**Kick-off: two-seat robot arm ride**

Indoor parks and family entertainment centres want a thrill ride that fits into a hall they already have. We will build them a six-axis robot arm ride that swings two people in VR headsets. Plan for twelve a year. The parks' own technicians will look after it with workshop tools and a hoist. It is a premium product: uptime comes before price, but twelve a year won't repay costly tooling.

What it has to do:

- Carry a rated load of 500 kg at the end of the arm, seats and riders together. Riders weigh up to 120 kg each and may feel 2 g.
- Take the riders' centre at least 3 m out from the middle of the machine, and stay within a clear space of 4.5 m radius and 5.5 m height. Riders board from the hall floor.
- Swing round through at least 330°. No axis is slower than 60°/s, and the last one reaches 100°/s.
- Hold the riders by a second restraint if the first fails. EN 13814 applies.
- Bear 500 N in any direction on each hand-hold.
- Stop and hold its pose when power fails. Attendants must then be able to free the riders without power.
- If the controller fails, bring the three large movements to rest without breaking the main structure.

What it has to fit:

- 400 V three-phase supply, 13.5 kW.
- A concrete floor, with no more than 1.3 m square taken up by the foot.
- At most 3.2 t in all, because of floors and lifting gear.
- Two headsets of 24 V and 15 W, which need power and data in every pose.
- A control cabinet, which another team supplies and which stands apart.

The hall is dry and heated.

## Design

**Two people on a three-metre lever**

I start with the lengths. The shoulder stands 500 mm ahead of the swing axis, the link arm is 1,300 mm long, and the forearm is 1,025 mm. The flange lies 290 mm beyond the wrist centre, and the riders' centre about 355 mm beyond the flange. Stretched out, that is 3.47 m.

I estimate the link arm at 450 kg, the forearm at 280 and the wrist at 150. Level and stretched, the load puts 500 × 9.81 × 2.97 = 14.6 kNm on the shoulder, and the arm's own weight adds about 9.5. That makes 24 kNm.

An 8 kW servo motor with 47 Nm at stall gives 47 × 255 × 0.85 = 10.2 kNm through a 255:1 reducer. To hold 24 kNm alone it would need 600:1, and at 3,000 rpm the shoulder would then turn at 30°/s, half of what is asked. So a counterbalance has to carry part of the weight.

A steel spring for such a force would be long and heavy. I choose a pulling hydraulic cylinder, 80 mm bore and 40 mm rod, with a 4 litre gas accumulator. At the level link it stands near 130 bar on 3,770 mm², which is 49 kN. The lever is 256 mm, so it gives about 12 kNm. A fast stroke with warm gas may reach 230 bar and 87 kN. The bursting plug opens at 330 bar.

The swing drive lifts no weight; it has to overcome inertia and a little friction. I estimate 8,700 kg·m² stretched out, so 10 kNm reaches 69°/s in about one second. The tilting moment could reach 85 kNm in a hard stop. A reducer's own bearings would have to sit inside its 400 mm case. A crossed-roller ring with a 516 mm raceway takes that moment on a wider base. Two sets of bearings would fight each other, so this reducer has none: its carrier floats 0.5 mm, and a ground shim sets it in the middle.

**Elbow and wrist**

The elbow sees 500 × 9.81 × 1.67 = 8.2 kNm from the load and about 1.4 from the wrist. The same 8 kW motor at 250:1 gives 10.0. That decides where the wrist motors go. Three of them weigh 57 kg. Placed at the wrist they would add 0.57 kNm and use up the margin, so they sit behind the elbow and help to balance the forearm.

Their torque runs forward through three shafts, one inside the other. The middle motor drives directly. The outer two each use two toothed belts side by side, and either belt holds the load alone. The elbow's input shaft has to cross these shafts, so the forearm axis lies 55 mm above the elbow axis. With a 50 mm shaft and a 55 mm tube, 2.5 mm is left between them.

The wrist reducers are 231:1 for the forearm roll and the bend, and 149:1 for the last roll. With 18 Nm motors they give about 3.4, 3.4 and 2.1 kNm. The bend needs 500 × 9.81 × 0.645 = 3.2 kNm. I lean the gondola 21° on the flange, which brings the riders' centre within about 3 mm of the last axis. That axis then carries little weight, except with one rider aboard: 120 × 9.81 × 0.326 = 0.38 kNm.

**Making twelve a year**

Base, column, link arm, wrist fork and swing housing are sand-cast in ductile iron and machined at the seats. Patterns are affordable at this volume, and one casting can hold bearing seats, stop lugs and cable ways. The link arm is a cored box with 20 mm walls. At 24 kNm it sees roughly 13 MPa above its heel, before any hard stop. The forearm is cast in aluminium A356, as its weight loads both elbow and shoulder.

Shafts are turned from 42CrMo4 and ground at the journals. The drum, boxes and flat covers are laser-cut sheet, and the covers over the belts and wrist gears are cast in A356. The cowl is rotomoulded HDPE and the seat shells are formed ABS, both of which need only simple moulds. Motors, reducers, gears, bearings, cylinder and accumulator are bought.

**Running past the end**

For the three large axes I use mild steel cups that fold and are then replaced. Rubber would throw the arm back. Stretched out at full speed, swing, shoulder and elbow bring about 7.2, 6.6 and 2.6 kJ. The cups are 50 mm across with 5.5 mm walls, 50 with 3.5, and 40 with 3. A fixed stop would keep the swing below one turn, so a dog tips a pawl onto either of two cups, which allows 370°.

**Holding the riders**

The gondola is welded from S355. A solid 80 × 30 mm beam carries both seats. One rider at 2 g gives 2,354 N × 188 mm / 12,000 mm³ = 37 MPa in bending. A 32 mm hoop hangs each seat on the gussets a second time.

Each rider has a five-point harness with a spring-locked buckle and no lever. It opens by a solenoid in the boarding pose, or by the operator's key. A separate lap belt has its own key buckle. On the plates that guide the harness's lap straps it could fail together with them, so it hangs on lugs of its own, cut from 6.35 mm plate and welded to the hoop and the frame. A rider upside down at 2 g puts 2,354 / 2 / 0.40 = 2.9 kN into each end of this belt, as it rises at a slant. The inward part bends the lug with 2,900 × 0.6 × 35 / 605 = 101 MPa. The lap and shoulder straps turn over round bars.

**Cables**

The swing is limited, so a cable loop inside a sheet drum serves it, and no slip ring has to carry six motors' currents. The loop runs on round rails past the drum's seams. The harness then follows the link's far side to the elbow. Beyond it, two 16-way slip rings take headset power, data and buckle signals through both rolls, which turn ±350° each.

**Assembly and service**

The base goes onto its plate first, then ring, reducer, shim and column. Shoulder drive and link arm follow, then the counterbalance, unpressurised. The forearm comes next, then fork, shafts, belts and hand. The gondola frame goes on as one weldment, and the harness, drum and cowl come last. A 6 mm gauge pin sets each axis to its reference. Cups, belts and motors come off without splitting the arm, and the column has a thread for the hoist that changes the shoulder motor.

**Check against the brief**

- Rated load: missed as a continuous hold at full stretch. The shoulder motor has to give about 12 kNm against 10.2; its peak is 30. With two 120 kg riders and a gondola of about 120 kg, it needs about 8. That the elbow holds the rated load isn't shown: its 9.6 kNm against 10.0 rests on estimated weights. It has to be worked out again with the final ones, and needs a stronger motor and reducer if they use up the margin. A larger cylinder must raise the counterbalance to at least 15 kNm, plus whatever the new wrist adds to the 24, with its pressures worked out again: the hold takes 24 − 10.2 = 13.8, and the supply asks for the rest.
- Bend and roll reducers: to be confirmed. I expect catalogue units of the bend's 232 mm size to be rated nearer 1.6 kNm for life than the 3.4 I ask for. The roll's hollow 268 mm unit bears the same load when the hand is bent sideways, and is in doubt too. Larger units would widen the whole wrist. Two heavy riders need about 2.3 kNm. This is the design's weakest point. The wrist must be redrawn round units rated for 3.4 kNm or more, as the hand's own weight comes on top of the 3.2, and the elbow's 0.4 kNm of margin checked against the weight and length they add.
- Reach: met, 3.47 m. Space: met by the machine, about 4.1 m radius and 4.7 m height; the riders' outstretched arms and legs are to be checked.
- Boarding from the floor: met. With the shoulder at 0°, the elbow at 45° and the bend at 66°, the seats stand upright, their cushions about 0.40 m above the floor. The arm can also drive the gondola into the floor or itself, since the end stops lie behind the full ranges. Monitored zones prevent that. As the motion control may itself fail, they run on a safety controller of their own, which I make a condition for the cabinet. It reads both lines of the resolver board, and cuts the drives' power while the brakes can still stop the gondola short. How far the loaded arm runs on under its brakes is to be measured, and sets the edges of the zones.
- Swing: met, 370°. Speeds: met in short strokes, 69 to 77°/s, and 120°/s at the last axis. How warm the motors get over a whole ride has to be worked out.
- Riders at 2 g: not shown yet. The beam's 37 MPa in bending is far below its yield of 345, but its twist, the seat's weight and the fatigue of the welds must be added before release; the welded frame as a whole is to be tested.
- Second restraint: fitted, on lugs of its own with 101 MPa in bending; its hold on a rider upside down is to be tested. EN 13814 as a whole: to be assessed.
- Hand-holds: met in the bars, where 500 N at the top of a grip gives 500 × 465 / 1,815 = 128 MPa against a yield of 355. Whether the pressed-on rubber grips stay on under an upward pull is to be tested.
- Power failure: every motor has a spring brake; holding is to be tested with ballast. The key opens both buckles without power, but alone it frees only riders whom attendants can reach. So each ride comes with a 10 kVA battery supply of 400 V, which stands beside the cabinet and drives the arm to the boarding pose at 5°/s, one axis at a time. With two heavy riders the shoulder takes 8 kNm × 0.087 rad/s / 0.85 = 0.8 kW, and even all six full ranges in turn take 2,401 / 5 = 480 s, or 8 minutes. In case the arm still can't move, a wheeled platform with a battery of its own lifts 450 kg, two attendants and a rider, to 3 m. The riders' centre is never higher than 1.08 + 1.30 + 1.02 + 0.29 + 0.36 = 4.05 m, about 1 m above that floor. Slings hold upside-down riders before the key is turned. Both ways are to be drilled with ballast and dummies.
- End stops: to be tested, by crushing a cup from each lot of bar. The stop lugs, the pawl and the castings must then be calculated for the force it takes.
- Supply: 400 V met; 13.5 kW missed with the rated load at full stretch, where 60°/s takes 12 × 1.05 / 0.85 = 14.8 kW at the shoulder motor alone; otherwise to be tested on the ride programme. The larger cylinder cuts that to 9 × 1.05 / 0.85 = 11.1 kW, or about 12.3 from the supply with 10% lost in motor and drive. The elbow then asks for the most, 9.6 × 1.05 / 0.85 = 11.9 kW, or 13.2 from the supply. Whether the 0.3 kW left is enough for the other motors, which have to hold the load meanwhile, is to be measured; if not, the cabinet needs an energy store. Lifting two heavy riders at full stretch and full speed takes 8 kNm × 1.2 rad/s = 9.6 kW at the shoulder, or 11.3 kW at its motor with 85% efficiency. The 8 kW motor bears that only in short strokes, and little is left for the other axes.
- Foot: met, 1.15 m against 1.3. Its eight M20 anchors and the concrete are still to be calculated for the 85 kNm of a hard stop. Mass: met as drawn, 2.78 t by estimate against 3.2; the stronger wrist and the larger cylinder must fit into the 0.42 t left.
- Headset supply: met for current; 30 W at 24 V is 1.25 A, on slip rings of 3 A. Data has one pair for each headset, whose rate through both rings is to be tested. The cable loops at the joints are to be tested over their full travel.
- Cost: not costed.

The heavy places in the large castings may hold shrinkage voids, so the first ones go to ultrasound.

**No riders on this wrist yet**

The stronger wrist, the larger counterbalance, the battery supply and the rescue platform aren't in the model that follows. The wrist holds up every ride, and so do the zones and the rescue until they are measured and drilled, the restraints, frame, anchors, brakes and end stops until they are proven, and EN 13814 until it is assessed; the counterbalance and the elbow hold up only the rated load.

design.py (build123d, millimetres) builds the pieces and their assembly, and ends with product, the parts list, where each made piece names the folder of its shop programs. Its other words: bodies: what moves as one, the first standing still; joins: how the copies of a body hold; joints: a tree, each at 0 in the pose drawn; stops: copies that meet at the end of a range; loops: pins that close a linkage; couples: gears, screws, belts and cables; followers: pushed along until they touch; order: each copy with the way it comes from, and how far; show: about six seconds of the product at work; stands: false if it is held, hung or bolted down; mounted: what a wall, door or bench holds; carries: the load of its use; yearly: how many are made in a year; spec: the ratings, loads, sizes and flows of such a product; drives: what moves each axis; tools: tool points with their payload; harnesses: wires and cables with their ends, holds and runs, cut to length. Part 1 of 6:

FILE: design.py
"""Robot arm ride: a six-axis arm of the 500 kg class with a two-seat VR gondola. The arm faces -x;"near" is -y, "far" is +y."""
import math
from bisect import bisect
from collections import defaultdict, namedtuple
from contextlib import contextmanager
from functools import cache
from itertools import accumulate

from build123d import *


# ---- Axes
SHOULDER_X, SHOULDER_Z, LINK_LENGTH, ARM_LENGTH, ARM_OFFSET, HAND_LENGTH = -500, 1045, 1300, 1025, 55, 290
POSE = {"A1": 45, "A2": -84.5, "A3": 114, "A4": 40, "A5": 96, "A6": -55}
LIMITS = {"A1": (-185, 185), "A2": (-130, 20), "A3": (-100, 145), "A4": (-350, 350), "A5": (-118, 118), "A6": (-350, 350)}
GONDOLA_TILT = 21
MASTERING, MASTER_PIN = {"A1": 0, "A2": -90, "A3": 45, "A4": 0, "A5": 0, "A6": 0}, 6  # at these angles a gauge pin enters reamed holes in both links

# ---- Standard sizes
PITCH = {3: 0.5, 4: 0.7, 5: 0.8, 6: 1, 8: 1.25, 10: 1.5, 12: 1.75, 16: 2, 20: 2.5, 24: 3, 33: 2}
CLEAR = {3: 3.4, 4: 4.5, 5: 5.5, 6: 6.6, 8: 9, 10: 11, 12: 13.5, 16: 17.5, 20: 22, 24: 26}  # ISO 273, medium
HEAD = {3: 5.5, 4: 7, 5: 8.5, 6: 10, 8: 13, 10: 16, 12: 18, 16: 24, 20: 30}  # ISO 4762
HEX_KEY = {3: 2.5, 4: 3, 5: 4, 6: 5, 8: 6, 10: 8, 12: 10, 16: 14, 20: 17}
Key = namedtuple("Key", "width height seat way")
KEYS = {18: Key(6, 6, 3.5, 2.8), 20: Key(6, 6, 3.5, 2.8), 24: Key(8, 7, 4, 3.3), 32: Key(10, 8, 5, 3.3)}  # DIN 6885-1, by the shaft's size
KEYS[35] = KEYS[50] = Key(6, 4, 2.5, 1.6)  # the tubes' walls bear no larger key, so their hubs are bought pilot-bored and finished to suit
KEY_LENGTH = 18
CLINCH = {4: (5.4, 7.9, 2), 6: (8.7, 11, 4)}  # self-clinching nuts: hole, body, height
WASHER_T, HEAVY_WASHER_T, CONTACT_WASHER_T, LUG_T = 2, 4, 1.2, 1  # large, DIN 7349 and toothed washers; ring terminals
PRESS, PLAY, LEAD_IN, EDGE_BREAK = 0.02, 0.04, 0.5, 0.5
SEAL_LEAD = (1.5, 2.6)  # width and depth of the 30 degree mouth that an O-ring enters
PLUG_SEAT, PLUG_LENGTH = (8, 9), 8.5  # an expanding plug is set against the step between this seat and its tooling hole
JOURNAL, JOURNAL_BORE, TOOLING = 20.012, 41.99, 7  # the seats of a 6004 bearing: 20 m5 and 42 M7
FORK_BORE, IDLER_BORE, IDLER_FOOT, WIDE_PLAY = 71.99, 46.97, 20.04, 0.15  # 72 M7, 47 P6, 20 s6; play of milled spigots over 200
BEARINGS = {"6004": (20, 42, 12), "6204": (20, 47, 14), "6207": (35, 72, 17), "6010": (50, 80, 16), "61907": (35, 55, 10), "NCF2914": (70, 100, 19)}
NEEDLES = {"HK2020": (20, 26, 20)}
SEALS = {20: (26, 4), 45: (62, 7), 70: (100, 10)}  # shaft seals by their bore: outside, width
SHAFT_CLIP_T = 1.5  # ring thickness
SHAFT_CLIP_LUG = 5.6  # height of the lugs, across the ring
SHAFT_CLIP_B = 3.9  # ring's width opposite the gap
SHAFT_CLIP_HOLE = 2.5  # plier holes
SHAFT_CLIP_WIDE = 5.0  # width of a lug, along the ring
SHAFT_CLIP_GROOVE = 33  # groove diameter
SHAFT_CLIP_GAP = 5.0  # gap between the lugs, fitted
BORE_CLIP_T = 1.75  # ring thickness
BORE_CLIP_LUG = 5.9  # height of the lugs, across the ring
BORE_CLIP_B = 4.1  # ring's width opposite the gap
BORE_CLIP_HOLE = 2.5  # plier holes
BORE_CLIP_GROOVE = 44.5  # groove diameter
BORE_CLIP_GAP = 7.1  # gap between the lugs, fitted
Circlip = namedtuple("Circlip", "d t groove slot")
SHAFT_CLIP, BORE_CLIP = Circlip(35, SHAFT_CLIP_T, SHAFT_CLIP_GROOVE, 1.6), Circlip(42, BORE_CLIP_T, BORE_CLIP_GROOVE, 1.85)  # DIN 471 and 472
OIL_PLUG, OIL_PITCH, OIL_PLUG_LENGTH = 10, 1, 8  # DIN 906

# ---- Servo motors, IEC 72 flanges FF215 and FF165
Motor = namedtuple("Motor", "flange body length pilot pcd hole screw shaft plug socket_out socket_back")
MAIN_MOTOR, WRIST_MOTOR = Motor(192, 176, 280, 180, 215, 13.5, 12, 32, 40, 28, 66), Motor(140, 130, 260, 130, 165, 12, 10, 24, 23, 23, 75)
MOTOR_FLANGE_T, MOTOR_SHAFT, SOCKET_APART, SIGNAL_PLUG, MOTOR_EYE = 16, 58, 27, 23, (26, 14)  # the eye: place and depth of the M8 lifting threads

# ---- Cycloidal reducers: case flange, its screws, spigot, output and its screws, input
Reducer = namedtuple("Reducer", "od flange pcd count screw sunk spigot back output height out_pcd out_count out_screw input dowel", defaults=[0])
MAIN_GEAR = Reducer(400, 30, 376, 16, 12, 0, 352, 80, 345, 66, 310, 12, 16, 50)
SHOULDER_GEAR = Reducer(510, 35, 478, 16, 16, 0, 440, 100, 420, 80, 310, 16, 20, 50)
ROLL_GEAR = Reducer(268, 90, 244, 12, 10, 11, 215, 20, 165, 124, 120, 16, 12, 68, 10)  # its screws carry the torque, and slip at 7.9 kNm
BEND_GEAR = Reducer(232, 30, 212, 20, 8, 9, 190, 18, 165, 54, 120, 16, 12, 36, 10)
FLANGE_GEAR = BEND_GEAR._replace(height=64, out_screw=10)
RATIO = {"A1": 250, "A2": 255, "A3": 250, "A4": 231, "A5": 231, "A6": 149}
RECESS, WRIST_RECESS, O_RING, O_RING_Z = 6, 4, 3, -10
# The pilot centres each wrist output, and one diamond pin clocks it: its lands bear round the circle, and its flats leave it free along the radius
DOWEL_IN, DOWEL_OUT, DOWEL_OVERSIZE = 14, 10, 0.012  # the head in the reducer, and the m6 shank in the fork or flange; both holes are blind
DIAMOND_PLAY, DIAMOND_LAND, DIAMOND_WAIST = 0.02, 0.3, 0.7  # the head is f7; land and waist as shares of the diameter

# ---- End stops of A1 to A3: capped mild steel cups, which fold and are renewed after a hit
# Stretched out with the rated load at full speed, rotor and fall included, A1 brings 7.2 kJ, A2 6.6 kJ and A3 2.6 kJ.
Cup = namedtuple("Cup", "d wall length")
PAWL_CUP, HEAVY_CUP, ELBOW_CUP = Cup(50, 5.5, 60), Cup(50, 3.5, 60), Cup(40, 3, 34)  # A1, A2, A3; A1's wall is the thicker, as the pawl meets only a part of its rim
BUFFER_FLOOR, BUFFER_CAP = 4, 4

# ---- Foundation plate
PLATE, PLATE_T, PLATE_CHAMFER, ANCHOR_AT = 1150, 31.75, 1, 520

# ---- Base
BASE_TOP, DECK_Z, DRUM_R, FOOT_TOP = 500, 150, 430, 52
BASE_PROFILE = [(400, 8), (525, 8), (525, 40, 8), (462, 44, 12), (440, 108), (DRUM_R, 110), (DRUM_R, DECK_Z, 5), (258, DECK_Z, 25), (257, BASE_TOP), (210, BASE_TOP),
                (210, BASE_TOP + 5), (160, BASE_TOP + 5), (160, 455), (190, 455, 10), (231, 410, 40), (231, 124, 30), (405, 124, 15), (432, 44, 8), (400, 40, 8)]
FOOT_ANGLES, FOOT_BOLT = (45, 135, 225, 315), (490, 75)
DRUM_T, DRUM_Z, DRUM_GAP, DRUM_SCREW_Z, DRUM_SCREWS = 4.76, (113, 563), 0.15, 132, (-84, -30, 30, 84)
DRUM_WINDOW = (15, 175, 515)  # half its angle, bottom, top
LOOP_RAIL_D, LOOP_RAIL_Z, LOOP_RAIL_END, SHORT_RAIL = 20, (180, 310), 85, 56  # rails that lead the A1 cable loop past the seam strips; angles round the drum
LOOP_RAIL_R = DRUM_R - LOOP_RAIL_D / 2
SEAM_STRIP, SEAM_TOP, SEAM_SCREW_Z = (40, 360, 7.94), 545, (260, 400, 530)
INLET_BOX, INLET_T, INLET_X, INLET_Z = (260, 380, 92), 3.04, 508, 345
POWER_INLET, DATA_INLET, FEED_BOX_AT, BOX_EARTH = (-20, 95), (85, 95), (-60, -120), (70, -60)
POWER_SCREWS, DATA_SCREWS, FEED_SCREWS, FEED_BOX = (130, 32), (20, 20), (100, 100), (120, 120, 70)
SLEW = (420, 516, 620, 60)  # bore, raceway, outside, height of a ring
SLEW_PCD, SLEW_COUNT = (465, 572), 16
# The slewing ring is A1's only bearing: the reducer has none, and its carrier floats in the case. Spigot and reducer bore are cut in one clamping,
# the ring is dialled in to that bore within 0.02 before its screws are tightened, and the shim is ground to set the carrier in the middle of its float
SHIM_T, A1_FLOAT, A1_MASTER = 2, 0.5, 78.75
# A dog under the column tips a pawl onto either buffer, so that A1 turns 370 degrees and no further
PAWL_ANGLE, PAWL_R, PAWL_Z, PAWL_T, PAWL_WIDTH, PAWL_ARM, PAWL_NOSE, PAWL_SWING, PAWL_BUFFER, PAWL_PIN = 33.75, 267, 215, 25, 64, 218, 22, 19.5, 146, 25
PAWL_PLAY = 1  # along its shoulder screw; both faces of the plate are ground, as its rolled thickness strays by more
PAWL_SUNK, PAWL_THREAD = 34, (20, 27)  # the screw's shoulder stands in a bored seat, which keeps the blow off its thread
A1_BUFFER_LUG = [(27, 0, 0), (24, -35, 15), (-70, -90, 60), (-190, -92, 0), (-126, -52, 0), (-58, 26, 0), (-42, 0, 20)]  # it runs into the tube at both ends
DOG, DOG_TOOTH = (150, 30, 38.1), (60, 10, 110)

# ---- Column
DISC_Z, FLOOR_Z, MOTOR_WELL = 565, 609, 270
DISC_PROFILE = [(0, DISC_Z), (314, DISC_Z), (320, 569), (490, 569, 6), (490, 590, 10), (330, 605, 100), (180, 605), (174, FLOOR_Z), (0, FLOOR_Z)]
BOWL_Z, BOWL_WALL = (580, 1300), 22
BOWL_FOOT = [(-420, -120, 50), (-220, -160, 200), (0, -270, 300), (250, -240, 300), (440, -160, 60), (440, 175, 60), (60, 215, 300), (-110, 192, 100), (-195, 98, 60), (-420, 98, 50)]
BOWL_TOP = [(-500, -160, 50), (-255, -165, 200), (0, -365, 300), (280, -330, 300), (500, -170, 60), (500, 175, 60), (60, 215, 300), (-110, 192, 100), (-195, 98, 60), (-500, 98, 50)]
BOWL_EDGE = [(-400, 1270), (-290, 1182), (-175, 1088), (-50, 1020), (70, 980), (190, 954), (325, 937), (520, 930)]
RIM_ROWS = [(-370, -177, -130, 1236, 1262), (-290, -196, -135, 1166, 1198), (-175, -252, -170, 1072, 1103), (-50, -318, -250, 1005, 1033), (70, -342, -275, 965, 992),
            (190, -328, -255, 939, 966), (325, -278, -200, 922, 949), (450, -200, -130, 917, 944)]
UPPER_RIB = [(-300, -182, -120, 975, 1003), (-180, -262, -120, 898, 926), (-55, -325, -150, 845, 871), (65, -345, -150, 812, 836), (210, -325, -150, 793, 817), (375, -250, -130, 786, 810),
             (520, -190, -165, 780, 804)]
LOWER_RIB = [(-445, -180, -100, 800, 828), (-335, -235, -100, 748, 775), (-205, -295, -120, 716, 741), (-50, -335, -150, 695, 719), (105, -325, -150, 686, 710), (290, -240, -150, 680, 704)]
CHIN = [(-592, 790), (-575, 810), (-270, 590), (-318, 590)]
CHIN_PLAN = [(-600, 90), (-600, -165), (-430, -240, 300), (-300, -300, 20), (-260, -270), (-260, 90)]
CHEEK_OUTLINE, CHEEK_Y = [(400, 572), (570, 572, 6), (570, 700, 300), (540, 832, 40), (470, 856), (400, 856)], (160, 180)
HUB_PROFILE = [(0, -178), (267, -178, 8), (287, -100, 300), (296, 20, 500), (296, 102, 6), (259, 102), (256, 110), (0, 110)]
HUB_FRONT_ROOM = [(0, -220), (253, -220), (245, -140, 10), (178, -140, 4), (178, -122, 4), (254, -122, 12), (268, -48, 12), (145, -48), (140, -52), (0, -52)]
HUB_GEAR_ROOM = [(0, -26), (268, -26, 15), (272, 45, 15), (250, 68, 10), (0, 68)]
PIVOT_WEB, PIVOT_WEB_T = [(130, 188), (130, 200), (400, 240, 40), (455, 240), (455, -150), (425, -150), (340, 90, 150)], 36
A2_MOTOR_Y, A2_SEAT_Y = -52, 110
EYE_BOLTS, EYE_PAD_Z = [(-180, -425), (185, -425)], 622
LOOP_R, LOOP_START, DISC_CLAMPS, CABLE_SLOT = 368, -42, (-45, 22), (36, 36)  # the A1 cable loop
COLUMN_CLAMP = (-110, 425, 650)
RDC_BOX, RDC_T, RDC_AT, RDC_SCREWS = (100, 300, 80), 1.9, (510, 0, 600), (60, 274)
GLAND_PITCH, GLAND_Z, LID_H, LID_SCREW_Y = 34, 50, 22, 100
BOARD, BOARD_HOLES, STANDOFF = (86, 250, 1.6), [(x, y) for x in (-37, 37) for y in (-119, -17, 119)], 12

# ---- Counterbalance
# Gas at 78 bar, oil filled to 88 bar with the link upright. At the end of the 383 mm stroke it stands at 150 bar; a fast stroke at 40 C reaches 230 bar and 87 kN,
# which is 70% of the bursting disc's pressure. The piston has 48 mm more, of which the buffer's travel takes 33.
# It gives 12 kNm at the level link, and 16 kNm after a fast stroke
BALANCE_Y, PIVOT, CRANK_R, CRANK_ANGLE = 295, (470, 880), 265, -10
PIN_D, PIN_LENGTH, EYE_WIDTH, CLEVIS_T, CLEVIS_GAP = 50, 110, 48, 28, 56  # the eyes swivel, and the rod's finds its place in the cast clevis
BARREL_LENGTH, BARREL_D, PISTON_D, ROD_D, ROD_LENGTH, PORT_X, PORT_Z = 600, 100, 80, 40, 640, 560, 54
MANIFOLD, MANIFOLD_SCREWS, ACCUMULATOR_Z = (60, 90, 136), (36, 68), 92
PORT_RING, BONDED_SEALS, PORT_PITCH = (16, 2.5), {12: (12.7, 18, 1.5), 33: (33.9, 42.8, 3.4)}, 1.5
ACCUMULATOR_D, ACCUMULATOR_LENGTH, SADDLE_X = 168, 410, 230
GUARD_D, GUARD_HOLE, GUARD_WALL, GUARD_Y, GUARD_BEND = 10, 10.2, 1.5, 24, 30
GUARD_PATH = [(PORT_X, 176), (PORT_X, 218), (470, 258), (68, 258), (68, 38)]

# ---- Link arm: rows are height, width, thickness and fullness
LINK_ROWS = [(0, -188, 188, 200, 384, 6), (280, -208, 208, 200, 384, 6), (660, -182, 182, 200, 384, 6), (1080, -152, 152, 200, 384, 6), (1300, -145, 145, 200, 384, 6)]
LINK_WALL, LINK_FAR, POCKET_R = 20, 390, 174
LINK_HEEL = [(0, 184), (288, 184, 6), (292, 157), (328, 157, 5), (328, 185, 20), (290, 212, 60), (201, 232, 20), (199, LINK_FAR), (0, LINK_FAR)]
LINK_HEAD = [(0, 175), (208, 175, 10), (210, 330, 200), (198, LINK_FAR), (0, LINK_FAR)]
HEEL_FLOOR, HEAD_FLOOR = 230, 215
ROD_WAY_ANGLE, ROD_WAY = -51, [(150, 75), (170, 75), (170, 112), (215, 112)]  # half of a cored window, in which the rod lies when the forward buffer is crushed
HUB_COVER_D, HUB_COVER_T, HUB_COVER_PCD = 392, 3.04, 373
STOP_R, STOP_Y, STOP_HALF, BRACKET_Y = 262, 152, 67, 128
A2_STOP_R, A2_STOP_Y, A2_STOP_LEAD = 285, 129, 15.5
A2_STOP_LUG, A2_BUFFER_LUG = [(37, -23, 3), (43, 26, 3), (-43, 26, 3), (-37, -23, 3)], [(-25, 0), (25, 0), (19, -33), (-8, -88), (-44, -76), (-30, -38)]
A2_MASTER, A3_MASTER_R = (312, 37), 276  # radius and angle
GAUGE_AT = (50, 276)  # a bright screw blanks the thread for the mastering gauge's holder
LINK_CLAMPS = (440, 800)

# ---- Forearm: rows are station, width, height, fullness and the widest line
ARM_ROWS = [(-520, -134, 134, -79, 189, 2, 55), (-400, -133, 130, -82, 193, 2, 55), (-250, -124, 112, -108, 203, 2.4, 55), (-110, -118, 109, -178, 228, 3, 55),
            (0, -116, 108, -204, 250, 3.6, 55), (150, -116, 106, -192, 272, 4.5, 55), (328, -116, 96, -168, 273, 5, 55)]
ARM_ROOM = [(-490, -104, 104, -49, 159, 2, 55), (-400, -108, 110, -63, 174, 2, 55), (-300, -82, 94, -78, 181, 2.5, 55), (-110, -79, 77, -156, 209, 3.4, 55),
            (0, -79, 77, -185, 232, 4, 55), (150, -79, 77, -174, 254, 4.5, 55), (222, -79, 77, -169, 259, 4.7, 55)]
ARM_FIN = [(60, -150), (110, -196, 40), (325, -232, 6), (325, -150)]
ARM_EAR, ARM_EAR_BOSS, ARM_BEAD_X = [(28, -190), (-6, -318, 42), (84, -332, 42), (160, -190)], (49, -279, 40), -420
ARM_FLAT = [(-420, -146), (-310, -99, 150), (-100, -96), (340, -96), (340, -146)]
A3_MOTOR_Y, A3_SEAT_Y, ARM_FRONT, BULKHEAD_X, ARM_REAR, LANTERN_X = -100, 115, -520, 244, 332, 451
CABLE_FLOOR = (-350, 230, 92, 100)  # a cast floor parts the harness from the shafts under it
OVAL, OVAL_T = (215, -22, 110), 16
OVAL_SCREWS = [(118, -116), (118, 72), (233, -114), (233, 70), (313, -22)]
ARM_CLAMP, EXIT_CLAMP = (-290, 160, 94), (262, -100, 150)
TOP_CLIP, SIDE_CLIP = (-245, 0, 262), (-60, -100, 150)
# A4 and A5 each run on two 8M belts side by side, either of which bears the motor's peak torque and its brake alone
BELT_CENTRES, BELT_PITCH, BELT_WIDTH, BELT_TRACKS, PULLEY_TEETH, PULLEY_WIDTH, PULLEY_X = 144, 8, 12, (8.5, 21.5), 32, 30, (288, 320)
PULLEY_OUT, PULLEY_HUB = (MOTOR_SHAFT - PULLEY_WIDTH) / 2, 13  # the seats are stepped, so that the belts pull at the middle of each motor's shaft
BELT_TRAVEL, BELT_SCREW = 2, 8  # their motors slide so far each way on screws a size down, and a draw screw in a lug tensions the belts
BELT_RECESS = WRIST_MOTOR.pilot + 2 * BELT_TRAVEL + 1
DRAW_LUG, DRAW_LUG_TOP = [(-34, 66), (-4, 66), (-4, 75), (38, 75)], 89
RETAINERS = [(0, -53), (0, 53)]  # washers that hold the A4 tube's bearing in

# ---- Cowl: rows are station, height and width
COWL_ROWS = [(150, -208, 292, -185, 150), (668, -290, 345, -325, 150)]
COWL_MID, COWL_FAR, COWL_WALL, COWL_DOME, COWL_DOME_R = -40, 85, 5, (116, -40, 27), 620
SCOOP_AT, SCOOP_ANGLE = (150, -108, 38), 20
SCOOP = [(-60, 222), (0, 202), (160, 146), (300, 80), (352, 36), (364, 0)]
COWL_SCREW_X, COWL_SPACERS, LIFT_BOSS = (250, 300), (35, 35, 20, 20), (192, 10, 56)

# ---- Wrist
FORK_REAR, FORK_FRONT, FORK_NEAR, FORK_GAP, FORK_FAR, FORK_BOLT_X = 385, 205, -80, 102, 122, 355
FORK_ROWS = [(FORK_FRONT + 4, -110, 150, -122, 122, 5), (300, -110, 146, -121, 121, 4.5), (350, -118, 134, -121, 121, 3), (FORK_REAR, -122, 122, -122, 122, 2)]
THROAT_R, THROAT_Z = (36, 55), (82, 97)  # the near blend is the smaller, and leaves room for the swing housing
BEVEL_X, CHEEK_R, CHEEK_T, COVER_H, COVER_RIM = 270, (116, 98), 25, 52, 24
GASKET_T, GASKET_GAP, GASKET_HOLE = 2, 1.6, 12.2  # a washer in each hole of a gasket stops its squeeze at 20%
COVER_SCREWS = [(-104, 0), (-52, 90), (-52, -90), (65, 100), (65, -100), (180, 92), (180, -92), (305, 78), (305, -78), (356, 0)]
CHEEK_SCREWS, CHEEK_DOWEL = [(x, s * z) for x, z in ((226, 66), (272, 76), (328, 48)) for s in (-1, 1)], [(248, 78)]
HATCH, HATCH_T, HATCH_SCREWS = 154, 4.76, (124, 124)
MODULE, GEAR_TEETH, IDLER_TEETH, GEAR_WIDTH, GEAR_NOSE, BACKLASH = 2.5, 48, 60, 20, 8, 0.12
Bevel = namedtuple("Bevel", "teeth face front back hub shoulder", defaults=[3.3])
SMALL_BEVEL, LARGE_BEVEL, BEVEL_MODULE = Bevel(20, 13, 23, 52, 40), Bevel(34, 18, 54, 78, 60), 3
BEVEL_WHEEL = LARGE_BEVEL._replace(front=49)
DRIVE_BEVEL = SMALL_BEVEL._replace(back=48.5, shoulder=8)  # its back bears the thrust bearing's whole raceway
Cartridge = namedtuple("Cartridge", "d play flange pcd")
FAR_CARTRIDGE, NEAR_CARTRIDGE, CARTRIDGE_SEAT, CARTRIDGE_H, CARTRIDGE_SINK = Cartridge(112, 0.06, 140, 128), Cartridge(70, 0.03, 98, 84), 44, 54, 5.5
BEARING_SPAN, HAND_HOLES, CHEEK_HOLES = 48, 150, [(x, z) for x in (55, 190) for z in (-55, 55)]
HAND_R, HAND_NEAR, A5_SEAT_Y, A6_SEAT = 116, -77, 52, 205
HAND_BARREL = [(0, 122), (76, 122), (76, 150, 10), (HAND_R, 181, 6), (HAND_R, A6_SEAT), (0, A6_SEAT)]
PINION_BEARINGS, JOURNAL_SKIRT, HEAD_RECESS, SEAL_TRACK = (100, 152), 4, (144, 3), 45
FORK_OIL, COVER_OIL, HAND_OIL = (280, 20, 123), [(135, -62), (135, 62)], (118, -10, 60)  # a filler and a drain in each gear room
WRIST_BUFFER, WRIST_BUFFER_AT, WRIST_BUFFER_SCREWS = (20, 124, 12), 190, [(0, -52), (0, 52)]
A4_MASTER_R, A5_MASTER, A6_MASTER = 126, (-90, 52), (90, 90)
TOOL_D, TOOL_T, TOOL_PCD = 232, 25, 200  # ISO 9409-1, 200 mm bolt circle
TOOL_PIN = (12, 20, 20)  # a diamond pin too: diameter, shank, head
SLIP_RING_R, SLIP_PIN_PCD, SLIP_TRACKS = 144, 212, (88, 113)  # a disc with eight tracks on each face, 3 apart
COLLAR_SCREW, COLLAR_SCREW_Z, COLLAR_SCREW_ANGLES = (4, 16), 25, (135, 225)  # each rotor slides onto its reducer's output, and two set screws in its collar hold it
# The ring on A6 is within the riders' reach, so it has no lugs: its rotor is round, and leads out by a stem through flange and adapter
STEM_R, STEM_ANGLE, STEM_D, STEM_TOP, SLIP_LEAD_R = 94, -75, 17, 88, 122
Shaft = namedtuple("Shaft", "d body bore front rear seats shoulders keys")  # along the forearm; a ground seat runs from each end to its shoulder
A4_TUBE = Shaft(50, 55, 41, -548, 304, (50, 50 + PRESS), (-498, 228), (-530, 290))
A5_TUBE = Shaft(35, 38, 25, -699, 350, (35 + PRESS, 35), (-644, 300), (-687, 335))
A6_SHAFT = Shaft(20, 20, 0, -732, 392, (20 + PRESS, 18), (-707, 368), (-718, 380))
A6_CONE, THRUST_T = 4, 7.5  # the A6 shaft's keyed end passes clear through its seal, and a 14 degree cone opens the lip
# At the rear each shaft runs in a sealed ball bearing, which sits in the pulley of the tube round it
A5_BEARING_X, A6_BEARING_X = A4_TUBE.rear + 2, A5_TUBE.rear + 1
STEADY_X, STEADY_LENGTH = -180, 30  # a bush half way along the A6 shaft lifts its first whirl to 4600 rpm

# ---- Gondola, about the flange's centre, x toward the rear
SEAT_Y, BAR_Y, BAR_Z, RAIL_Z, TUBE_D, TUBE_WALL, HOOP_WALL, TUBE_BEND = 326, 264, -165, -166, 32, 3, 5, 64
GRAB_PATH = [(-728, 300), (-734, BAR_Z), (-152, BAR_Z), (-152, 74)]
HOOP_PATH = [(-610, BAR_Z + TUBE_D), (-405, BAR_Z + TUBE_D), (-77, 136), (-77, 300)]
GRIP_D, GRIP_LENGTH, GRIP_RIBS, GRIP_RIB_PITCH = 41, 235, 8, 11
ADAPTER, ADAPTER_BORE, ADAPTER_T, GUSSET_T = 250, 140, 25.4, 12.7
BEAM, BEAM_X, BEAM_LENGTH, RAIL, FRAME_WALL = (80, 30), -190, 980, (60, 30), 3
FRAME_Z = RAIL_Z - RAIL[1] / 2
BEAM_FRONT = BEAM_X - BEAM[0] / 2
BEARER_Y, BEARER_LENGTH, TIE_X, STUB_X = 130, 405, -489, (-570, -295)
UNDERPLATE_T, UNDERPLATE_WINDOW = 4.76, (-385, -250, -110, 110, 15)
UNDERPLATE = [(-640, 230, 10), (-455, 250, 20), (-455, 402, 20), (-640, 422, 10), (-640, 515, 30), (-250, 515, 20), (-175, 470, 20)]
LAP_X, LAP_WIDTH, STRAP_WIDTH, STRAP_Y, CROTCH_X, TAG_AT = -320, 75, 44, 85, -420, (-300, 298, -192)  # the shoulder straps leave 126 mm for the neck
LAP_SLOT, STRAP_SLOT, LAP_SLOT_AT, LAP_SLOT_LEAN, SHOULDER_SLOT_Z, GROMMET_T, GROMMET_BEAD = (104, 28), (60, 22), (211, 5), (6, 1), 460, 2.5, 1.5
# Webbing turns only over round bars that lie square to it: one on each edge of a side plate, and one through the back stays
SIDE_PLATE, SIDE_PLATE_Z, SIDE_PLATE_T = 90, (-174, -13), 4.76
BELT_BAR, HARNESS_BAR = (16, SIDE_PLATE), (25, 270)
SIDE_PLATE_Y = BAR_Y + TUBE_D / 2 + SIDE_PLATE_T / 2
BELT_LUG_T, BELT_LUG_TOP = 6.35, -20  # the second belt's lugs stand on the bar stubs, against the inner side of the hoop
BELT_LUG_Y = BAR_Y - TUBE_D / 2 - BELT_LUG_T / 2
BUCKLE_AT, BACKUP_AT, BACKUP_ANCHOR, BACKUP_WIDTH = (-385, 70), (-455, 45), (-341, -35), 50  # the lap straps pull back and down at 47 degrees
ANCHOR_BUSH, BELT_EYE = 20, (12, 20.5, 30, 28, 30, 12)  # the eye: thread, its length, collar, height, opening, ring
FOOT_AT, OUTRIGGER, AXLE_D, ROLLER_D, ROLLER_WALL, ROLLER_LENGTH, PLUG_RIM = (-710, -402), 40, 25, 90, 3, 190, 10
SEAT_WALL, PAN_Z, BACK_X, SEAT_PULL, CUSHION_T, BUSH_T, WEBBING_T = 5, -143, -113, 28, 25, 3, 2
RIDERS_AT = (-330, 0, 130)
SEAT_BOLT_X, STAY_Y, STAY_Z, STAY_T, STAY_DEPTH, STAY_TOP = (-490, -275), 36, 492, 19.05, (52, 20), 512
STAY_X, REEL_AT, REEL = BACK_X + SEAT_WALL + BUSH_T, (-82, 380), (44, 14)
STRAP_Z = SHOULDER_SLOT_Z - 6
HARNESS_BAR_AT = (STAY_X + 22, STRAP_Z - HARNESS_BAR[0] / 2)
SLEEVE_D, SLEEVE_WALL, SHELL_HOLE = 14, 2.5, 16  # the seat's screws clamp through these sleeves
# Seat stations: the middle line (x, z), the rim (x, z), half widths of floor and rim
SEAT_ROWS = [(-705, -140, -712, -132, 170, 212), (-655, -108, -672, -78, 170, 212), (-605, -125, -642, 10, 172, 214), (-560, PAN_Z, -560, 45, 176, 216), (-510, PAN_Z, -480, 62, 176, 216),
             (-380, PAN_Z, -410, 75, 176, 216), (-255, PAN_Z, -362, 83, 176, 216), (-205, PAN_Z, -332, 95, 176, 216), (-138, -108, -305, 124, 166, 214), (BACK_X, 0, -280, 172, 155, 212),
             (BACK_X, 130, -250, 236, 150, 210), (BACK_X, 280, -222, 326, 150, 210), (BACK_X, 400, -268, 436, 150, 220), (BACK_X, 480, -238, 516, 140, 212),
             (BACK_X, 550, -172, 566, 100, 140), (BACK_X, 630, -198, 640, 76, 116), (-106, 700, -152, 702, 68, 102), (-84, 750, -104, 754, 56, 84)]
SEAT_TRIM = (0.7, 1.2)  # what the trimming takes off the ends and the sides, in stations

# ---- Harness
Clamp = namedtuple("Clamp", "d height screws foot")
LOOP_CLAMP, LINK_CLAMP, MEDIA_D, RESOLVER_D = Clamp(47, 40, 82, 14), Clamp(38, 30, 70, 14), 8, 6.8
EARTH_AT = {"base": (385, 40, DECK_Z), "column": (-100, 340, 612), "link": (45, LINK_FAR - 2, 600), "forearm": (300, A3_MOTOR_Y + 2, 222)}


# ======== Modelling helpers
SUB = Mode.SUBTRACT
CUTS = []  # the blank and the machined features of the piece last built, for its programs


def up(z, x=0, y=0):
    return Plane((x, y, z), (1, 0, 0), (0, 0, 1))


def down(z, x=0, y=0):
    return Plane((x, y, z), (1, 0, 0), (0, 0, -1))


def near(y, x=0, z=0):
    return Plane((x, y, z), (1, 0, 0), (0, -1, 0))


def far(y, x=0, z=0):
    return Plane((x, y, z), (1, 0, 0), (0, 1, 0))


def rear(x, y=0, z=0):
    return Plane((x, y, z), (0, 1, 0), (1, 0, 0))


def front(x, y=0, z=0):
    return Plane((x, y, z), (0, 1, 0), (-1, 0, 0))


def moved(by, plane):
    return Plane(by * plane.location)


def spun(plane, angle):
    return Plane(plane.location * Rot(0, 0, angle))


def polar(r, angle):
    return r * math.cos(math.radians(angle)), r * math.sin(math.radians(angle))


def ring(pcd, count, start=0):
    return [polar(pcd / 2, start + 360 * k / count) for k in range(count)]


def corners(w, h, r=None):
    return [(x * w / 2, y * h / 2, *([r] if r else [])) for x, y in ((-1, -1), (1, -1), (1, 1), (-1, 1))]


def span(x0, x1, y0, y1, r=0):
    return [(x0, y0, r), (x1, y0, r), (x1, y1, r), (x0, y1, r)]


def flipped(points):
    return [(p[0], -p[1], *p[2:]) for p in points]


def rounded_path(points, radii, close=False):
    """Straights through the points, with an arc of the given radius at each corner."""
    points, legs = [Vector(p) for p in points], []
    for k, (p, r) in enumerate(zip(points, radii)):
        if not r:
            legs.append([p])
            continue
        a, b = (points[k - 1] - p).normalized(), (points[(k + 1) % len(points)] - p).normalized()
        half = math.radians(a.get_angle(b)) / 2
        legs.append([p + a * (r / math.tan(half)), p + (a + b).normalized() * (r / math.sin(half) - r), p + b * (r / math.tan(half))])
    edges = []
    for k, leg in enumerate(legs):
        if len(leg) == 3:
            edges.append(Edge.make_three_point_arc(*leg))
        if close or k + 1 < len(legs):
            edges.append(Edge.make_line(leg[-1], legs[(k + 1) % len(legs)][0]))
    return Wire(edges)


def outline(points):
    """A sketch through corners (x, y) or (x, y, radius)."""
    return Face(rounded_path([p[:2] for p in points], [p[2] if len(p) > 2 else 0 for p in points], close=True))


def prism(plane, sketch, z0, z1, mode=Mode.ADD):
    sketch = outline(sketch) if isinstance(sketch, list) else sketch
    extrude(plane.offset(z0) * sketch, amount=z1 - z0, dir=plane.z_dir, mode=mode)


def turned(plane, profile, mode=Mode.ADD):
    """A profile of (radius, height) revolved about the plane's normal."""
    revolve(plane * (Plane.XZ * outline(profile)), Axis(plane.origin, plane.z_dir), mode=mode)


def rounds(plane, d, z0, z1, points=((0, 0),), mode=Mode.ADD):
    with Locations(*[plane.location * Pos(x, y, (z0 + z1) / 2) for x, y in points]):
        Cylinder(d / 2, z1 - z0, mode=mode)


def sunk(plane, points, profile):
    tool = Solid.revolve(Plane.XZ * outline(profile), 360, Axis.Z)
    CUTS[-1]["solids"] = [plane.location * Pos(x, y) * tool for x, y in points]


@contextmanager
def machining(builder):
    """What is built so far is cast, turned or cut; what follows is machined into it."""
    CUTS[:] = [dict(kind="blank", shape=builder.part)]
    yield
    for kinds in (("bore", "spigot", "journal"), ("drill", "ream", "groove", "cope"), ("tap",)):
        if solids := [solid for cut in CUTS if cut["kind"] in kinds for solid in cut["solids"]]:
            add(solids, mode=SUB)


def faced(plane, under=False):
    """All that lies in this plane is milled flat; under: from beneath, through the bore."""
    CUTS.append(dict(kind="back face" if under else "face", plane=plane))


def bored(plane, d, depth, mouth=(LEAD_IN, LEAD_IN)):
    CUTS.append(dict(kind="bore", plane=plane, d=d, depth=depth, mouth=mouth))
    sunk(plane, [(0, 0)], [(0, 0), *([(d / 2 + mouth[0], 0), (d / 2, -mouth[1])] if mouth else [(d / 2, 0)]), (d / 2, -depth), (0, -depth)])


def spigot(plane, d, height):
    CUTS.append(dict(kind="spigot", plane=plane, d=d, depth=height))
    sunk(plane, [(0, 0)], [(d / 2 - LEAD_IN, 0), (d / 2 + 1, 0), (d / 2 + 1, -height), (d / 2, -height), (d / 2, -LEAD_IN)])


def journal(plane, d, length, body, cone=0):
    """cone: the length over which its shoulder rises to the body."""
    CUTS.append(dict(kind="journal", plane=plane, d=d, depth=length, body=body, cone=cone))
    sunk(plane, [(0, 0)], [(d / 2 - LEAD_IN, 0), (body - d / 2, 0), (body - d / 2, -length - 2 * cone), (d / 2, -length), (d / 2, -LEAD_IN)])


def grooved(plane, clip, depth):
    """A circlip's groove, whose far wall lies at this depth."""
    CUTS.append(dict(kind="groove", plane=plane, clip=clip, depth=depth))
    sunk(plane, [(0, 0)], span(clip.groove / 2, clip.d - clip.groove / 2, -depth, clip.slot - depth))


def coped(plane, point, d, depth):
    """A tube's end is hollowed to sit on a round tube."""
    CUTS.append(dict(kind="cope", plane=plane, points=[point], d=d, depth=depth))
    sunk(plane, [point], span(0, d / 2, -depth, 0))


def drilled(plane, points, d, depth, sink=None, jig=False, reamed=False, blind=False, flat=False):
    CUTS.append(dict(kind="ream" if reamed else "drill", plane=plane, points=points, d=d, depth=depth, sink=sink, jig=jig, blind=blind, flat=flat))
    mouth = [(sink[0] / 2, 0), (sink[0] / 2, -sink[1]), (d / 2, -sink[1] - 0.3 * (sink[0] - d) * jig)] if sink else [(d / 2, 0)]
    sunk(plane, points, [(0, 0), *mouth, (d / 2, -depth), (0, -depth - 0.3 * d * (blind and not flat))])


def tapped(plane, points, m, depth, through=False, jig=False, pitch=None):
    pitch = pitch or PITCH[m]
    CUTS.append(dict(kind="tap", plane=plane, points=points, d=m, lead=pitch, depth=depth, jig=jig, blind=not through))
    core, deep = (m - pitch) / 2, depth + 2 * pitch
    sunk(plane, points, [(0, 0), (m / 2, 0), (m / 2, -depth), *([(0, -depth)] if through else [(core, -depth), (core, -deep), (0, -deep - 0.6 * core)])])


def chamfered(builder, plane, size=EDGE_BREAK):
    """The outline and the windows of the face in this plane have their edges broken at 45 degrees."""
    face = builder.faces().sort_by(Axis(plane.origin, plane.z_dir))[-1]
    rims = [face.outer_wire(), *(wire for wire in face.inner_wires() if len(wire.edges()) > 1)]
    CUTS.append(dict(kind="rim", plane=plane, rims=rims, size=size))
    chamfer([edge for wire in rims for edge in wire.edges()], size)


def master_hole(plane, point, depth, blind=False):
    drilled(plane, [point], MASTER_PIN, depth, jig=True, reamed=True, blind=blind)


def oil_port(plane, wall):
    tapped(plane, [(0, 0)], OIL_PLUG, wall, through=True, jig=True, pitch=OIL_PITCH)


def keyseat(d, z):
    """A keyseat on the +x side of a shaft along z."""
    plane, key = Plane((d / 2, 0, z), (0, 0, 1), (1, 0, 0)), KEYS[d]
    CUTS.append(dict(kind="keyseat", plane=plane, key=key))
    with BuildSketch(mode=Mode.PRIVATE) as slot:
        SlotOverall(KEY_LENGTH, key.width)
    prism(plane, slot.sketch, -key.seat, 1, SUB)


def keyed_bore(d, z0, z1):
    key = KEYS[round(d)]
    rounds(up(0), d, z0, z1, mode=SUB)
    prism(up(0), span(0, d / 2 + key.way, -key.width / 2, key.width / 2), z0, z1, SUB)


def tray(size, t, notch=2, seam=0.3):
    """A floor on z = 0 with four walls folded up on a radius of 1.5 thicknesses; above the bends they close at the corners."""
    w, d, h = size
    r = 2.5 * t
    for plane, half, length in ((near(0), w / 2, d / 2), (rear(0), d / 2, w / 2)):
        wall = [(half - t, t, r - t), (half - t, h), (half, h), (half, 0, r)]
        prism(plane, wall + [(-p[0], *p[1:]) for p in wall[::-1]], r + notch - length, length - r - notch)
        for x in (-half, half - t):
            prism(plane, span(x, x + t, r + notch, h), t + seam - length, length - t - seam)


def bent_tube(points, d, wall, radius):
    path = rounded_path(points, [0, *[radius] * (len(points) - 2), 0])
    with BuildSketch(Plane(points[0], z_dir=Vector(points[1]) - Vector(points[0])), mode=Mode.PRIVATE) as end:
        Circle(d / 2)
        Circle(d / 2 - wall, mode=SUB)
    sweep(end.sketch, path)


def box_tube(w, h, z0, z1, wall=FRAME_WALL):
    prism(up(0), corners(w, h, wall + 1), z0, z1)
    prism(up(0), corners(w - 2 * wall, h - 2 * wall, 1), z0, z1, SUB)


def section(x, y0, y1, z0, z1, n, mid):
    """The outline across X at x, widest at the height mid. n: 2 an ellipse, 6 nearly square; (above, below) if they differ."""
    y, half, edges = (y0 + y1) / 2, (y1 - y0) / 2, []
    for high, power in zip((z1 - mid, z0 - mid), n if isinstance(n, tuple) else (n, n)):
        turns = [k * math.pi / 400 for k in range(401)]
        rise = [abs(math.sin(t)) ** (2 / power) if 0 < k < 400 else 0 for k, t in enumerate(turns)]
        fine = [Vector(x, y + half * math.copysign(abs(math.cos(t)) ** (2 / power), math.cos(t)), mid + high * r) for t, r in zip(turns, rise)]
        run = [0, *accumulate((b - a).length for a, b in zip(fine, fine[1:]))]
        spots = [(bisect(run, s := run[-1] * k / 12) - 1, s) for k in range(1, 12)]
        points = [fine[0], *(fine[i] + (fine[i + 1] - fine[i]) * ((s - run[i]) / (run[i + 1] - run[i])) for i, s in spots), fine[-1]]
        ways = [Vector(0, 0, math.copysign(run[-1] / 12, way * high)) for way in (1, -1)]
        edges.append(Edge.make_spline(points, ways, parameters=list(range(13)), scale=False))
    return Wire(edges)


def body(rows, n=4, at=Plane.XY, count=14):
    """A smooth solid along X through rows (x, y0, y1, z0, z1, n, mid), lofted at even steps on curves that never overshoot them."""
    rows = [(*r[:5], r[5] if len(r) > 5 else n, r[6] if len(r) > 6 else (r[3] + r[4]) / 2) for r in rows]
    rates = [[(v - u) / (b[0] - a[0]) for u, v in zip(a, b)] for a, b in zip(rows, rows[1:])]
    slopes = [rates[0], *([2 * p * q / (p + q) if p * q > 0 else 0 for p, q in zip(a, b)] for a, b in zip(rates, rates[1:])), rates[-1]]
    wires = []
    for i in range(count):
        x = rows[0][0] + (rows[-1][0] - rows[0][0]) * i / (count - 1)
        k = min(bisect([r[0] for r in rows], x), len(rows) - 1) - 1
        h = rows[k + 1][0] - rows[k][0]
        t = (x - rows[k][0]) / h
        wires.append(at * section(*[(1 + 2 * t) * (1 - t) ** 2 * a + t * (1 - t) ** 2 * h * p + t * t * (3 - 2 * t) * b + t * t * (t - 1) * h * q
                                    for a, b, p, q in zip(rows[k], rows[k + 1], slopes[k], slopes[k + 1])]))
    return Solid.make_loft(wires)


def half_tooth(module, teeth, r, backlash):
    """Half the angle, in degrees, that a 20 degree involute tooth takes up at the radius r."""
    pitch_r, alpha = module * teeth / 2, math.radians(20)
    here = math.acos(min(1, pitch_r * math.cos(alpha) / r))
    return math.degrees((math.pi * module / 2 - backlash) / (2 * pitch_r) + math.tan(alpha) - alpha - math.tan(here) + here)


def spur_outline(teeth):
    root, tip, edges = MODULE * (teeth / 2 - 1.25), MODULE * (teeth / 2 + 1) + 0.2, []
    flank = [(r, half_tooth(MODULE, teeth, r, BACKLASH)) for r in (root, MODULE * (teeth / 2 - 0.3), tip)]
    for k in range(teeth):
        rising, falling = ([polar(r, 360 * k / teeth + side * a) for r, a in flank] for side in (-1, 1))
        edges += [Edge.make_three_point_arc(*rising), Edge.make_line(rising[2], falling[2]), Edge.make_three_point_arc(*falling[::-1]),
                  Edge.make_line(falling[0], polar(root, 360 * (k + 1) / teeth - flank[0][1]))]
    return Face(Wire(edges))


# ======== Base
A1_SEAT = up(BASE_TOP + 5)
FOOT_BOLTS = [tuple(Vector(FOOT_BOLT[0], s * FOOT_BOLT[1]).rotate(Axis.Z, a))[:2] for a in FOOT_ANGLES for s in (-1, 1)]
CLAMP_HOLES, LOOP_CLAMP_HOLES = ring(LINK_CLAMP.screws, 2), ring(LOOP_CLAMP.screws, 2)
PAWL_SEAT = moved(Rot(0, 0, PAWL_ANGLE), rear(PAWL_R, z=PAWL_Z))
A1_BUFFERS = [moved(spun(PAWL_SEAT, -side * PAWL_SWING).location, face(side * (PAWL_WIDTH / 2 + PAWL_CUP.length + BUFFER_CAP), PAWL_BUFFER, PAWL_T / 2)) for side, face in ((-1, rear), (1, front))]
DECK_CLAMP = moved(Rot(0, 0, LOOP_START), up(DECK_Z, LOOP_R - 8))
INLET_FACE = front(INLET_X, z=INLET_Z)
EARTH_SEATS = {name: Plane(EARTH_AT[name], wire, normal) for name, wire, normal in
               (("base", (0, -1, 0), (0, 0, 1)), ("column", (1, 0, 0), (0, 0, 1)), ("link", (0, 0, -1), (0, 1, 0)), ("forearm", (1, 0, 0), (0, -1, 0)))}


def case_holes(gear):
    return ring(gear.pcd, gear.count, 180 / gear.count)


def output_holes(gear):
    if gear.dowel:
        return [p for p in ring(gear.out_pcd, gear.out_count + 2) if abs(p[1]) > 1]
    return ring(gear.out_pcd, gear.out_count, 180 / gear.out_count)


def output_dowel(gear):
    return [(gear.out_pcd / 2, 0)]


def motor_holes(motor):
    return ring(motor.pcd, 4, 45)


def about(centre, points):
    return [(centre[0] + p[0], centre[1] + p[1], *p[2:]) for p in points]


def on_drum(angle, z, r=DRUM_R):
    return moved(Rot(0, 0, angle), rear(r, z=z))


def make_foundation_plate():
    with BuildPart() as plate:
        prism(up(0), corners(PLATE, PLATE, 40), -PLATE_T, 0)
        with machining(plate):
            chamfered(plate, up(0), PLATE_CHAMFER)
            tapped(up(0), FOOT_BOLTS, 24, PLATE_T, through=True, jig=True)
            drilled(up(0), corners(2 * ANCHOR_AT, 2 * ANCHOR_AT) + ring(2 * ANCHOR_AT + 50, 4), CLEAR[20], PLATE_T, jig=True)  # for bonded anchors
    return plate.part


def make_base():
    with BuildPart() as base:
        turned(up(0), BASE_PROFILE)
        for angle in FOOT_ANGLES:
            prism(spun(up(0), angle), span(396, 524, -112, 112, 25), 0, FOOT_TOP - 4)
            for side in (-1, 1):  # webs from the feet to the tube
                prism(moved(Rot(0, 0, angle + 9 * side), near(0)), [(236, 130), (236, 100), (405, 30), (445, 30), (415, 130)], -10, 10)
            prism(on_drum(angle + 45, 78), corners(200, 48, 20), -40, 60, SUB)  # fork-lift windows
        rounds(up(0), 54, 40, FOOT_TOP, FOOT_BOLTS)
        rounds(PAWL_SEAT, PAWL_WIDTH, -PAWL_SUNK - PAWL_THREAD[1], 0)
        for plane, side in zip(A1_BUFFERS, (1, -1)):  # lugs behind the A1 buffers
            prism(moved(plane.location, rear(0)), [(side * y, z, r) for y, z, r in A1_BUFFER_LUG], -28, 28)
        with machining(base):
            for plane in (down(0), up(FOOT_TOP), up(BASE_TOP), A1_SEAT, PAWL_SEAT):
                faced(plane)
            spigot(A1_SEAT, SLEW[0] - WIDE_PLAY, 5)
            bored(A1_SEAT, MAIN_GEAR.spigot, 55, SEAL_LEAD)
            drilled(up(FOOT_TOP), FOOT_BOLTS, 25, FOOT_TOP)
            tapped(A1_SEAT, case_holes(MAIN_GEAR), 12, 24)
            tapped(up(BASE_TOP), ring(SLEW_PCD[0], SLEW_COUNT), 16, 32)
            tapped(DECK_CLAMP, LOOP_CLAMP_HOLES, 6, 14, jig=True)
            tapped(EARTH_SEATS["base"], [(0, 0)], 6, 12, jig=True)
            bored(PAWL_SEAT, PAWL_PIN, PAWL_SUNK, mouth=None)
            tapped(PAWL_SEAT.offset(-PAWL_SUNK), [(0, 0)], *PAWL_THREAD, through=True)
            for plane in A1_BUFFERS:
                tapped(plane, [(0, 0)], 8, 16, jig=True)
            for angle in DRUM_SCREWS:
                for half in (0, 180):
                    tapped(on_drum(angle + half, DRUM_SCREW_Z), [(0, 0)], 6, 13, jig=True)
    return base.part


def make_stop_pawl():
    half = PAWL_WIDTH / 2
    with BuildPart() as pawl:
        flank = [(half, -half, half - 2), (half, PAWL_BUFFER + PAWL_CUP.d / 2 + 3, 20), (PAWL_NOSE, PAWL_ARM - 10, 20), (PAWL_NOSE, PAWL_ARM + PAWL_NOSE, PAWL_NOSE - 1)]
        prism(up(0), flank + [(-x, y, r) for x, y, r in flank[::-1]], 0, PAWL_T)
        with machining(pawl):
            drilled(up(PAWL_T), [(0, 0)], PAWL_PIN, PAWL_T, jig=True)
    return pawl.part


DOG_R, DOG_SCREW_X = polar(SLEW_PCD[1] / 2, 180 / SLEW_COUNT)

def make_stop_dog():
    (length, height, t), (root, tip, reach) = DOG, DOG_TOOTH
    with BuildPart() as dog:
        flank = [(length / 2, 0, 0), (length / 2, height, 4), (root / 2, height, 14), (tip / 2, reach, 4)]
        prism(up(0), flank + [(-x, y, r) for x, y, r in flank[::-1]], -t / 2, t / 2)
        with machining(dog):
            drilled(far(height), ring(2 * DOG_SCREW_X, 2), CLEAR[16], height, jig=True)
    return dog.part


def crush_cup(c):
    with BuildPart() as cup:
        rounds(up(0), c.d, 0, c.length)
        with machining(cup):
            drilled(up(c.length), [(0, 0)], CLEAR[8], c.length, sink=(c.d - 2 * c.wall, c.length - BUFFER_FLOOR))
    return cup.part


def make_stop_buffer():
    return crush_cup(ELBOW_CUP)


def make_heavy_buffer():
    return crush_cup(HEAVY_CUP)


def make_pawl_buffer():
    return crush_cup(PAWL_CUP)


def make_a1_shim():
    with BuildPart() as shim:
        turned(up(0), span(MOTOR_WELL / 2, MAIN_GEAR.output / 2 - 1, 0, SHIM_T))
        rounds(up(0), CLEAR[16], 0, SHIM_T, output_holes(MAIN_GEAR), SUB)
    return shim.part


def drum_sector(r0, r1, z0, z1, a0, a1, mode=Mode.ADD):
    revolve(Rot(0, 0, a0) * (Plane.XZ * outline(span(r0, r1, z0, z1))), Axis.Z, a1 - a0, mode=mode)


DRUM_HOLES = [(a, DRUM_SCREW_Z) for a in DRUM_SCREWS] + [(a, z) for a in (-88.5, 88.5) for z in SEAM_SCREW_Z]


def make_front_drum(window=False):
    with BuildPart() as drum:
        drum_sector(DRUM_R, DRUM_R + DRUM_T, *DRUM_Z, DRUM_GAP - 90, 90 - DRUM_GAP)
        for angle, z in DRUM_HOLES:
            rounds(on_drum(angle, z), CLEAR[6], -1, DRUM_T + 1, mode=SUB)
        if window:
            drum_sector(DRUM_R - 1, DRUM_R + DRUM_T + 1, *DRUM_WINDOW[1:], -DRUM_WINDOW[0], DRUM_WINDOW[0], SUB)
    return drum.part


def make_rear_drum():
    return make_front_drum(window=True)


def loop_rail(angle):
    with BuildPart() as rail:
        with BuildSketch(Plane.XZ), Locations((LOOP_RAIL_R, 0)):
            Circle(LOOP_RAIL_D / 2)
        revolve(axis=Axis.Z, revolution_arc=angle)
    return rail.part


def make_long_loop_rail():
    return loop_rail(2 * LOOP_RAIL_END)


def make_short_loop_rail():
    return loop_rail(SHORT_RAIL)


def make_seam_strip():
    width, length, t = SEAM_STRIP
    with BuildPart() as strip:
        prism(rear(math.sqrt(DRUM_R ** 2 - width ** 2 / 4), z=SEAM_TOP - length / 2), corners(width, length, 4), -t, 0)
        with machining(strip):
            for angle in (-1.5, 1.5):
                tapped(on_drum(angle, 0), [(0, z) for z in SEAM_SCREW_Z], 6, t + 1, through=True, jig=True)
    return strip.part


INLET_NUTS = about(POWER_INLET, corners(*POWER_SCREWS)) + about(FEED_BOX_AT, corners(*FEED_SCREWS))


def make_connector_box():
    with BuildPart() as box:
        tray(INLET_BOX, INLET_T)
        rounds(near(0, z=INLET_X), 2 * (DRUM_R + DRUM_T) + 0.2, -INLET_BOX[1], INLET_BOX[1], mode=SUB)
        prism(up(0), about(POWER_INLET, corners(112, 36, 3)), 0, INLET_T, SUB)  # size 24 B cut-out
        rounds(up(0), 21, 0, INLET_T, [DATA_INLET, FEED_BOX_AT], SUB)
        rounds(up(0), CLINCH[4][0], 0, INLET_T, INLET_NUTS, SUB)
        rounds(up(0), CLINCH[6][0], 0, INLET_T, [BOX_EARTH], SUB)
        with machining(box):
            tapped(up(INLET_T), about(DATA_INLET, corners(*DATA_SCREWS)), 3, INLET_T, through=True, jig=True)
    return box.part


# ======== Column
SHOULDER = Pos(SHOULDER_X, 0, SHOULDER_Z)
A2_SEAT, A2_MOTOR_SEAT = moved(SHOULDER, far(A2_SEAT_Y)), moved(SHOULDER, near(A2_MOTOR_Y))
PIVOT_FACE = far(BALANCE_Y - EYE_WIDTH / 2 - 0.5, *PIVOT)
COLUMN_CLAMPS = [moved(Rot(0, 0, a), down(DISC_Z + 2, LOOP_R)) for a in DISC_CLAMPS]
SHOULDER_CLAMP = spun(up(COLUMN_CLAMP[2], *COLUMN_CLAMP[:2]), 90)
A2_BUFFERS = [moved(SHOULDER * Rot(0, -180 - limit - side * A2_STOP_LEAD, 0), face(0, A2_STOP_R, A2_STOP_Y)).offset(-(HEAVY_CUP.length + BUFFER_CAP) / 2)
              for limit, side, face in zip(LIMITS["A2"], (-1, 1), (up, down))]
A2_MASTER_LUG = moved(SHOULDER, spun(near(70), A2_MASTER[1]))
RDC_SEAT, RING_BOSS = up(RDC_AT[2], *RDC_AT[:2]), moved(SHOULDER, near(-174, z=242))


def bowl(inset):
    plans = [outline(plan).outer_wire() for plan in (BOWL_FOOT, BOWL_TOP)]
    return Solid.make_loft([Pos(0, 0, z) * (plan.offset_2d(-inset) if inset else plan) for plan, z in zip(plans, BOWL_Z)], ruled=True)
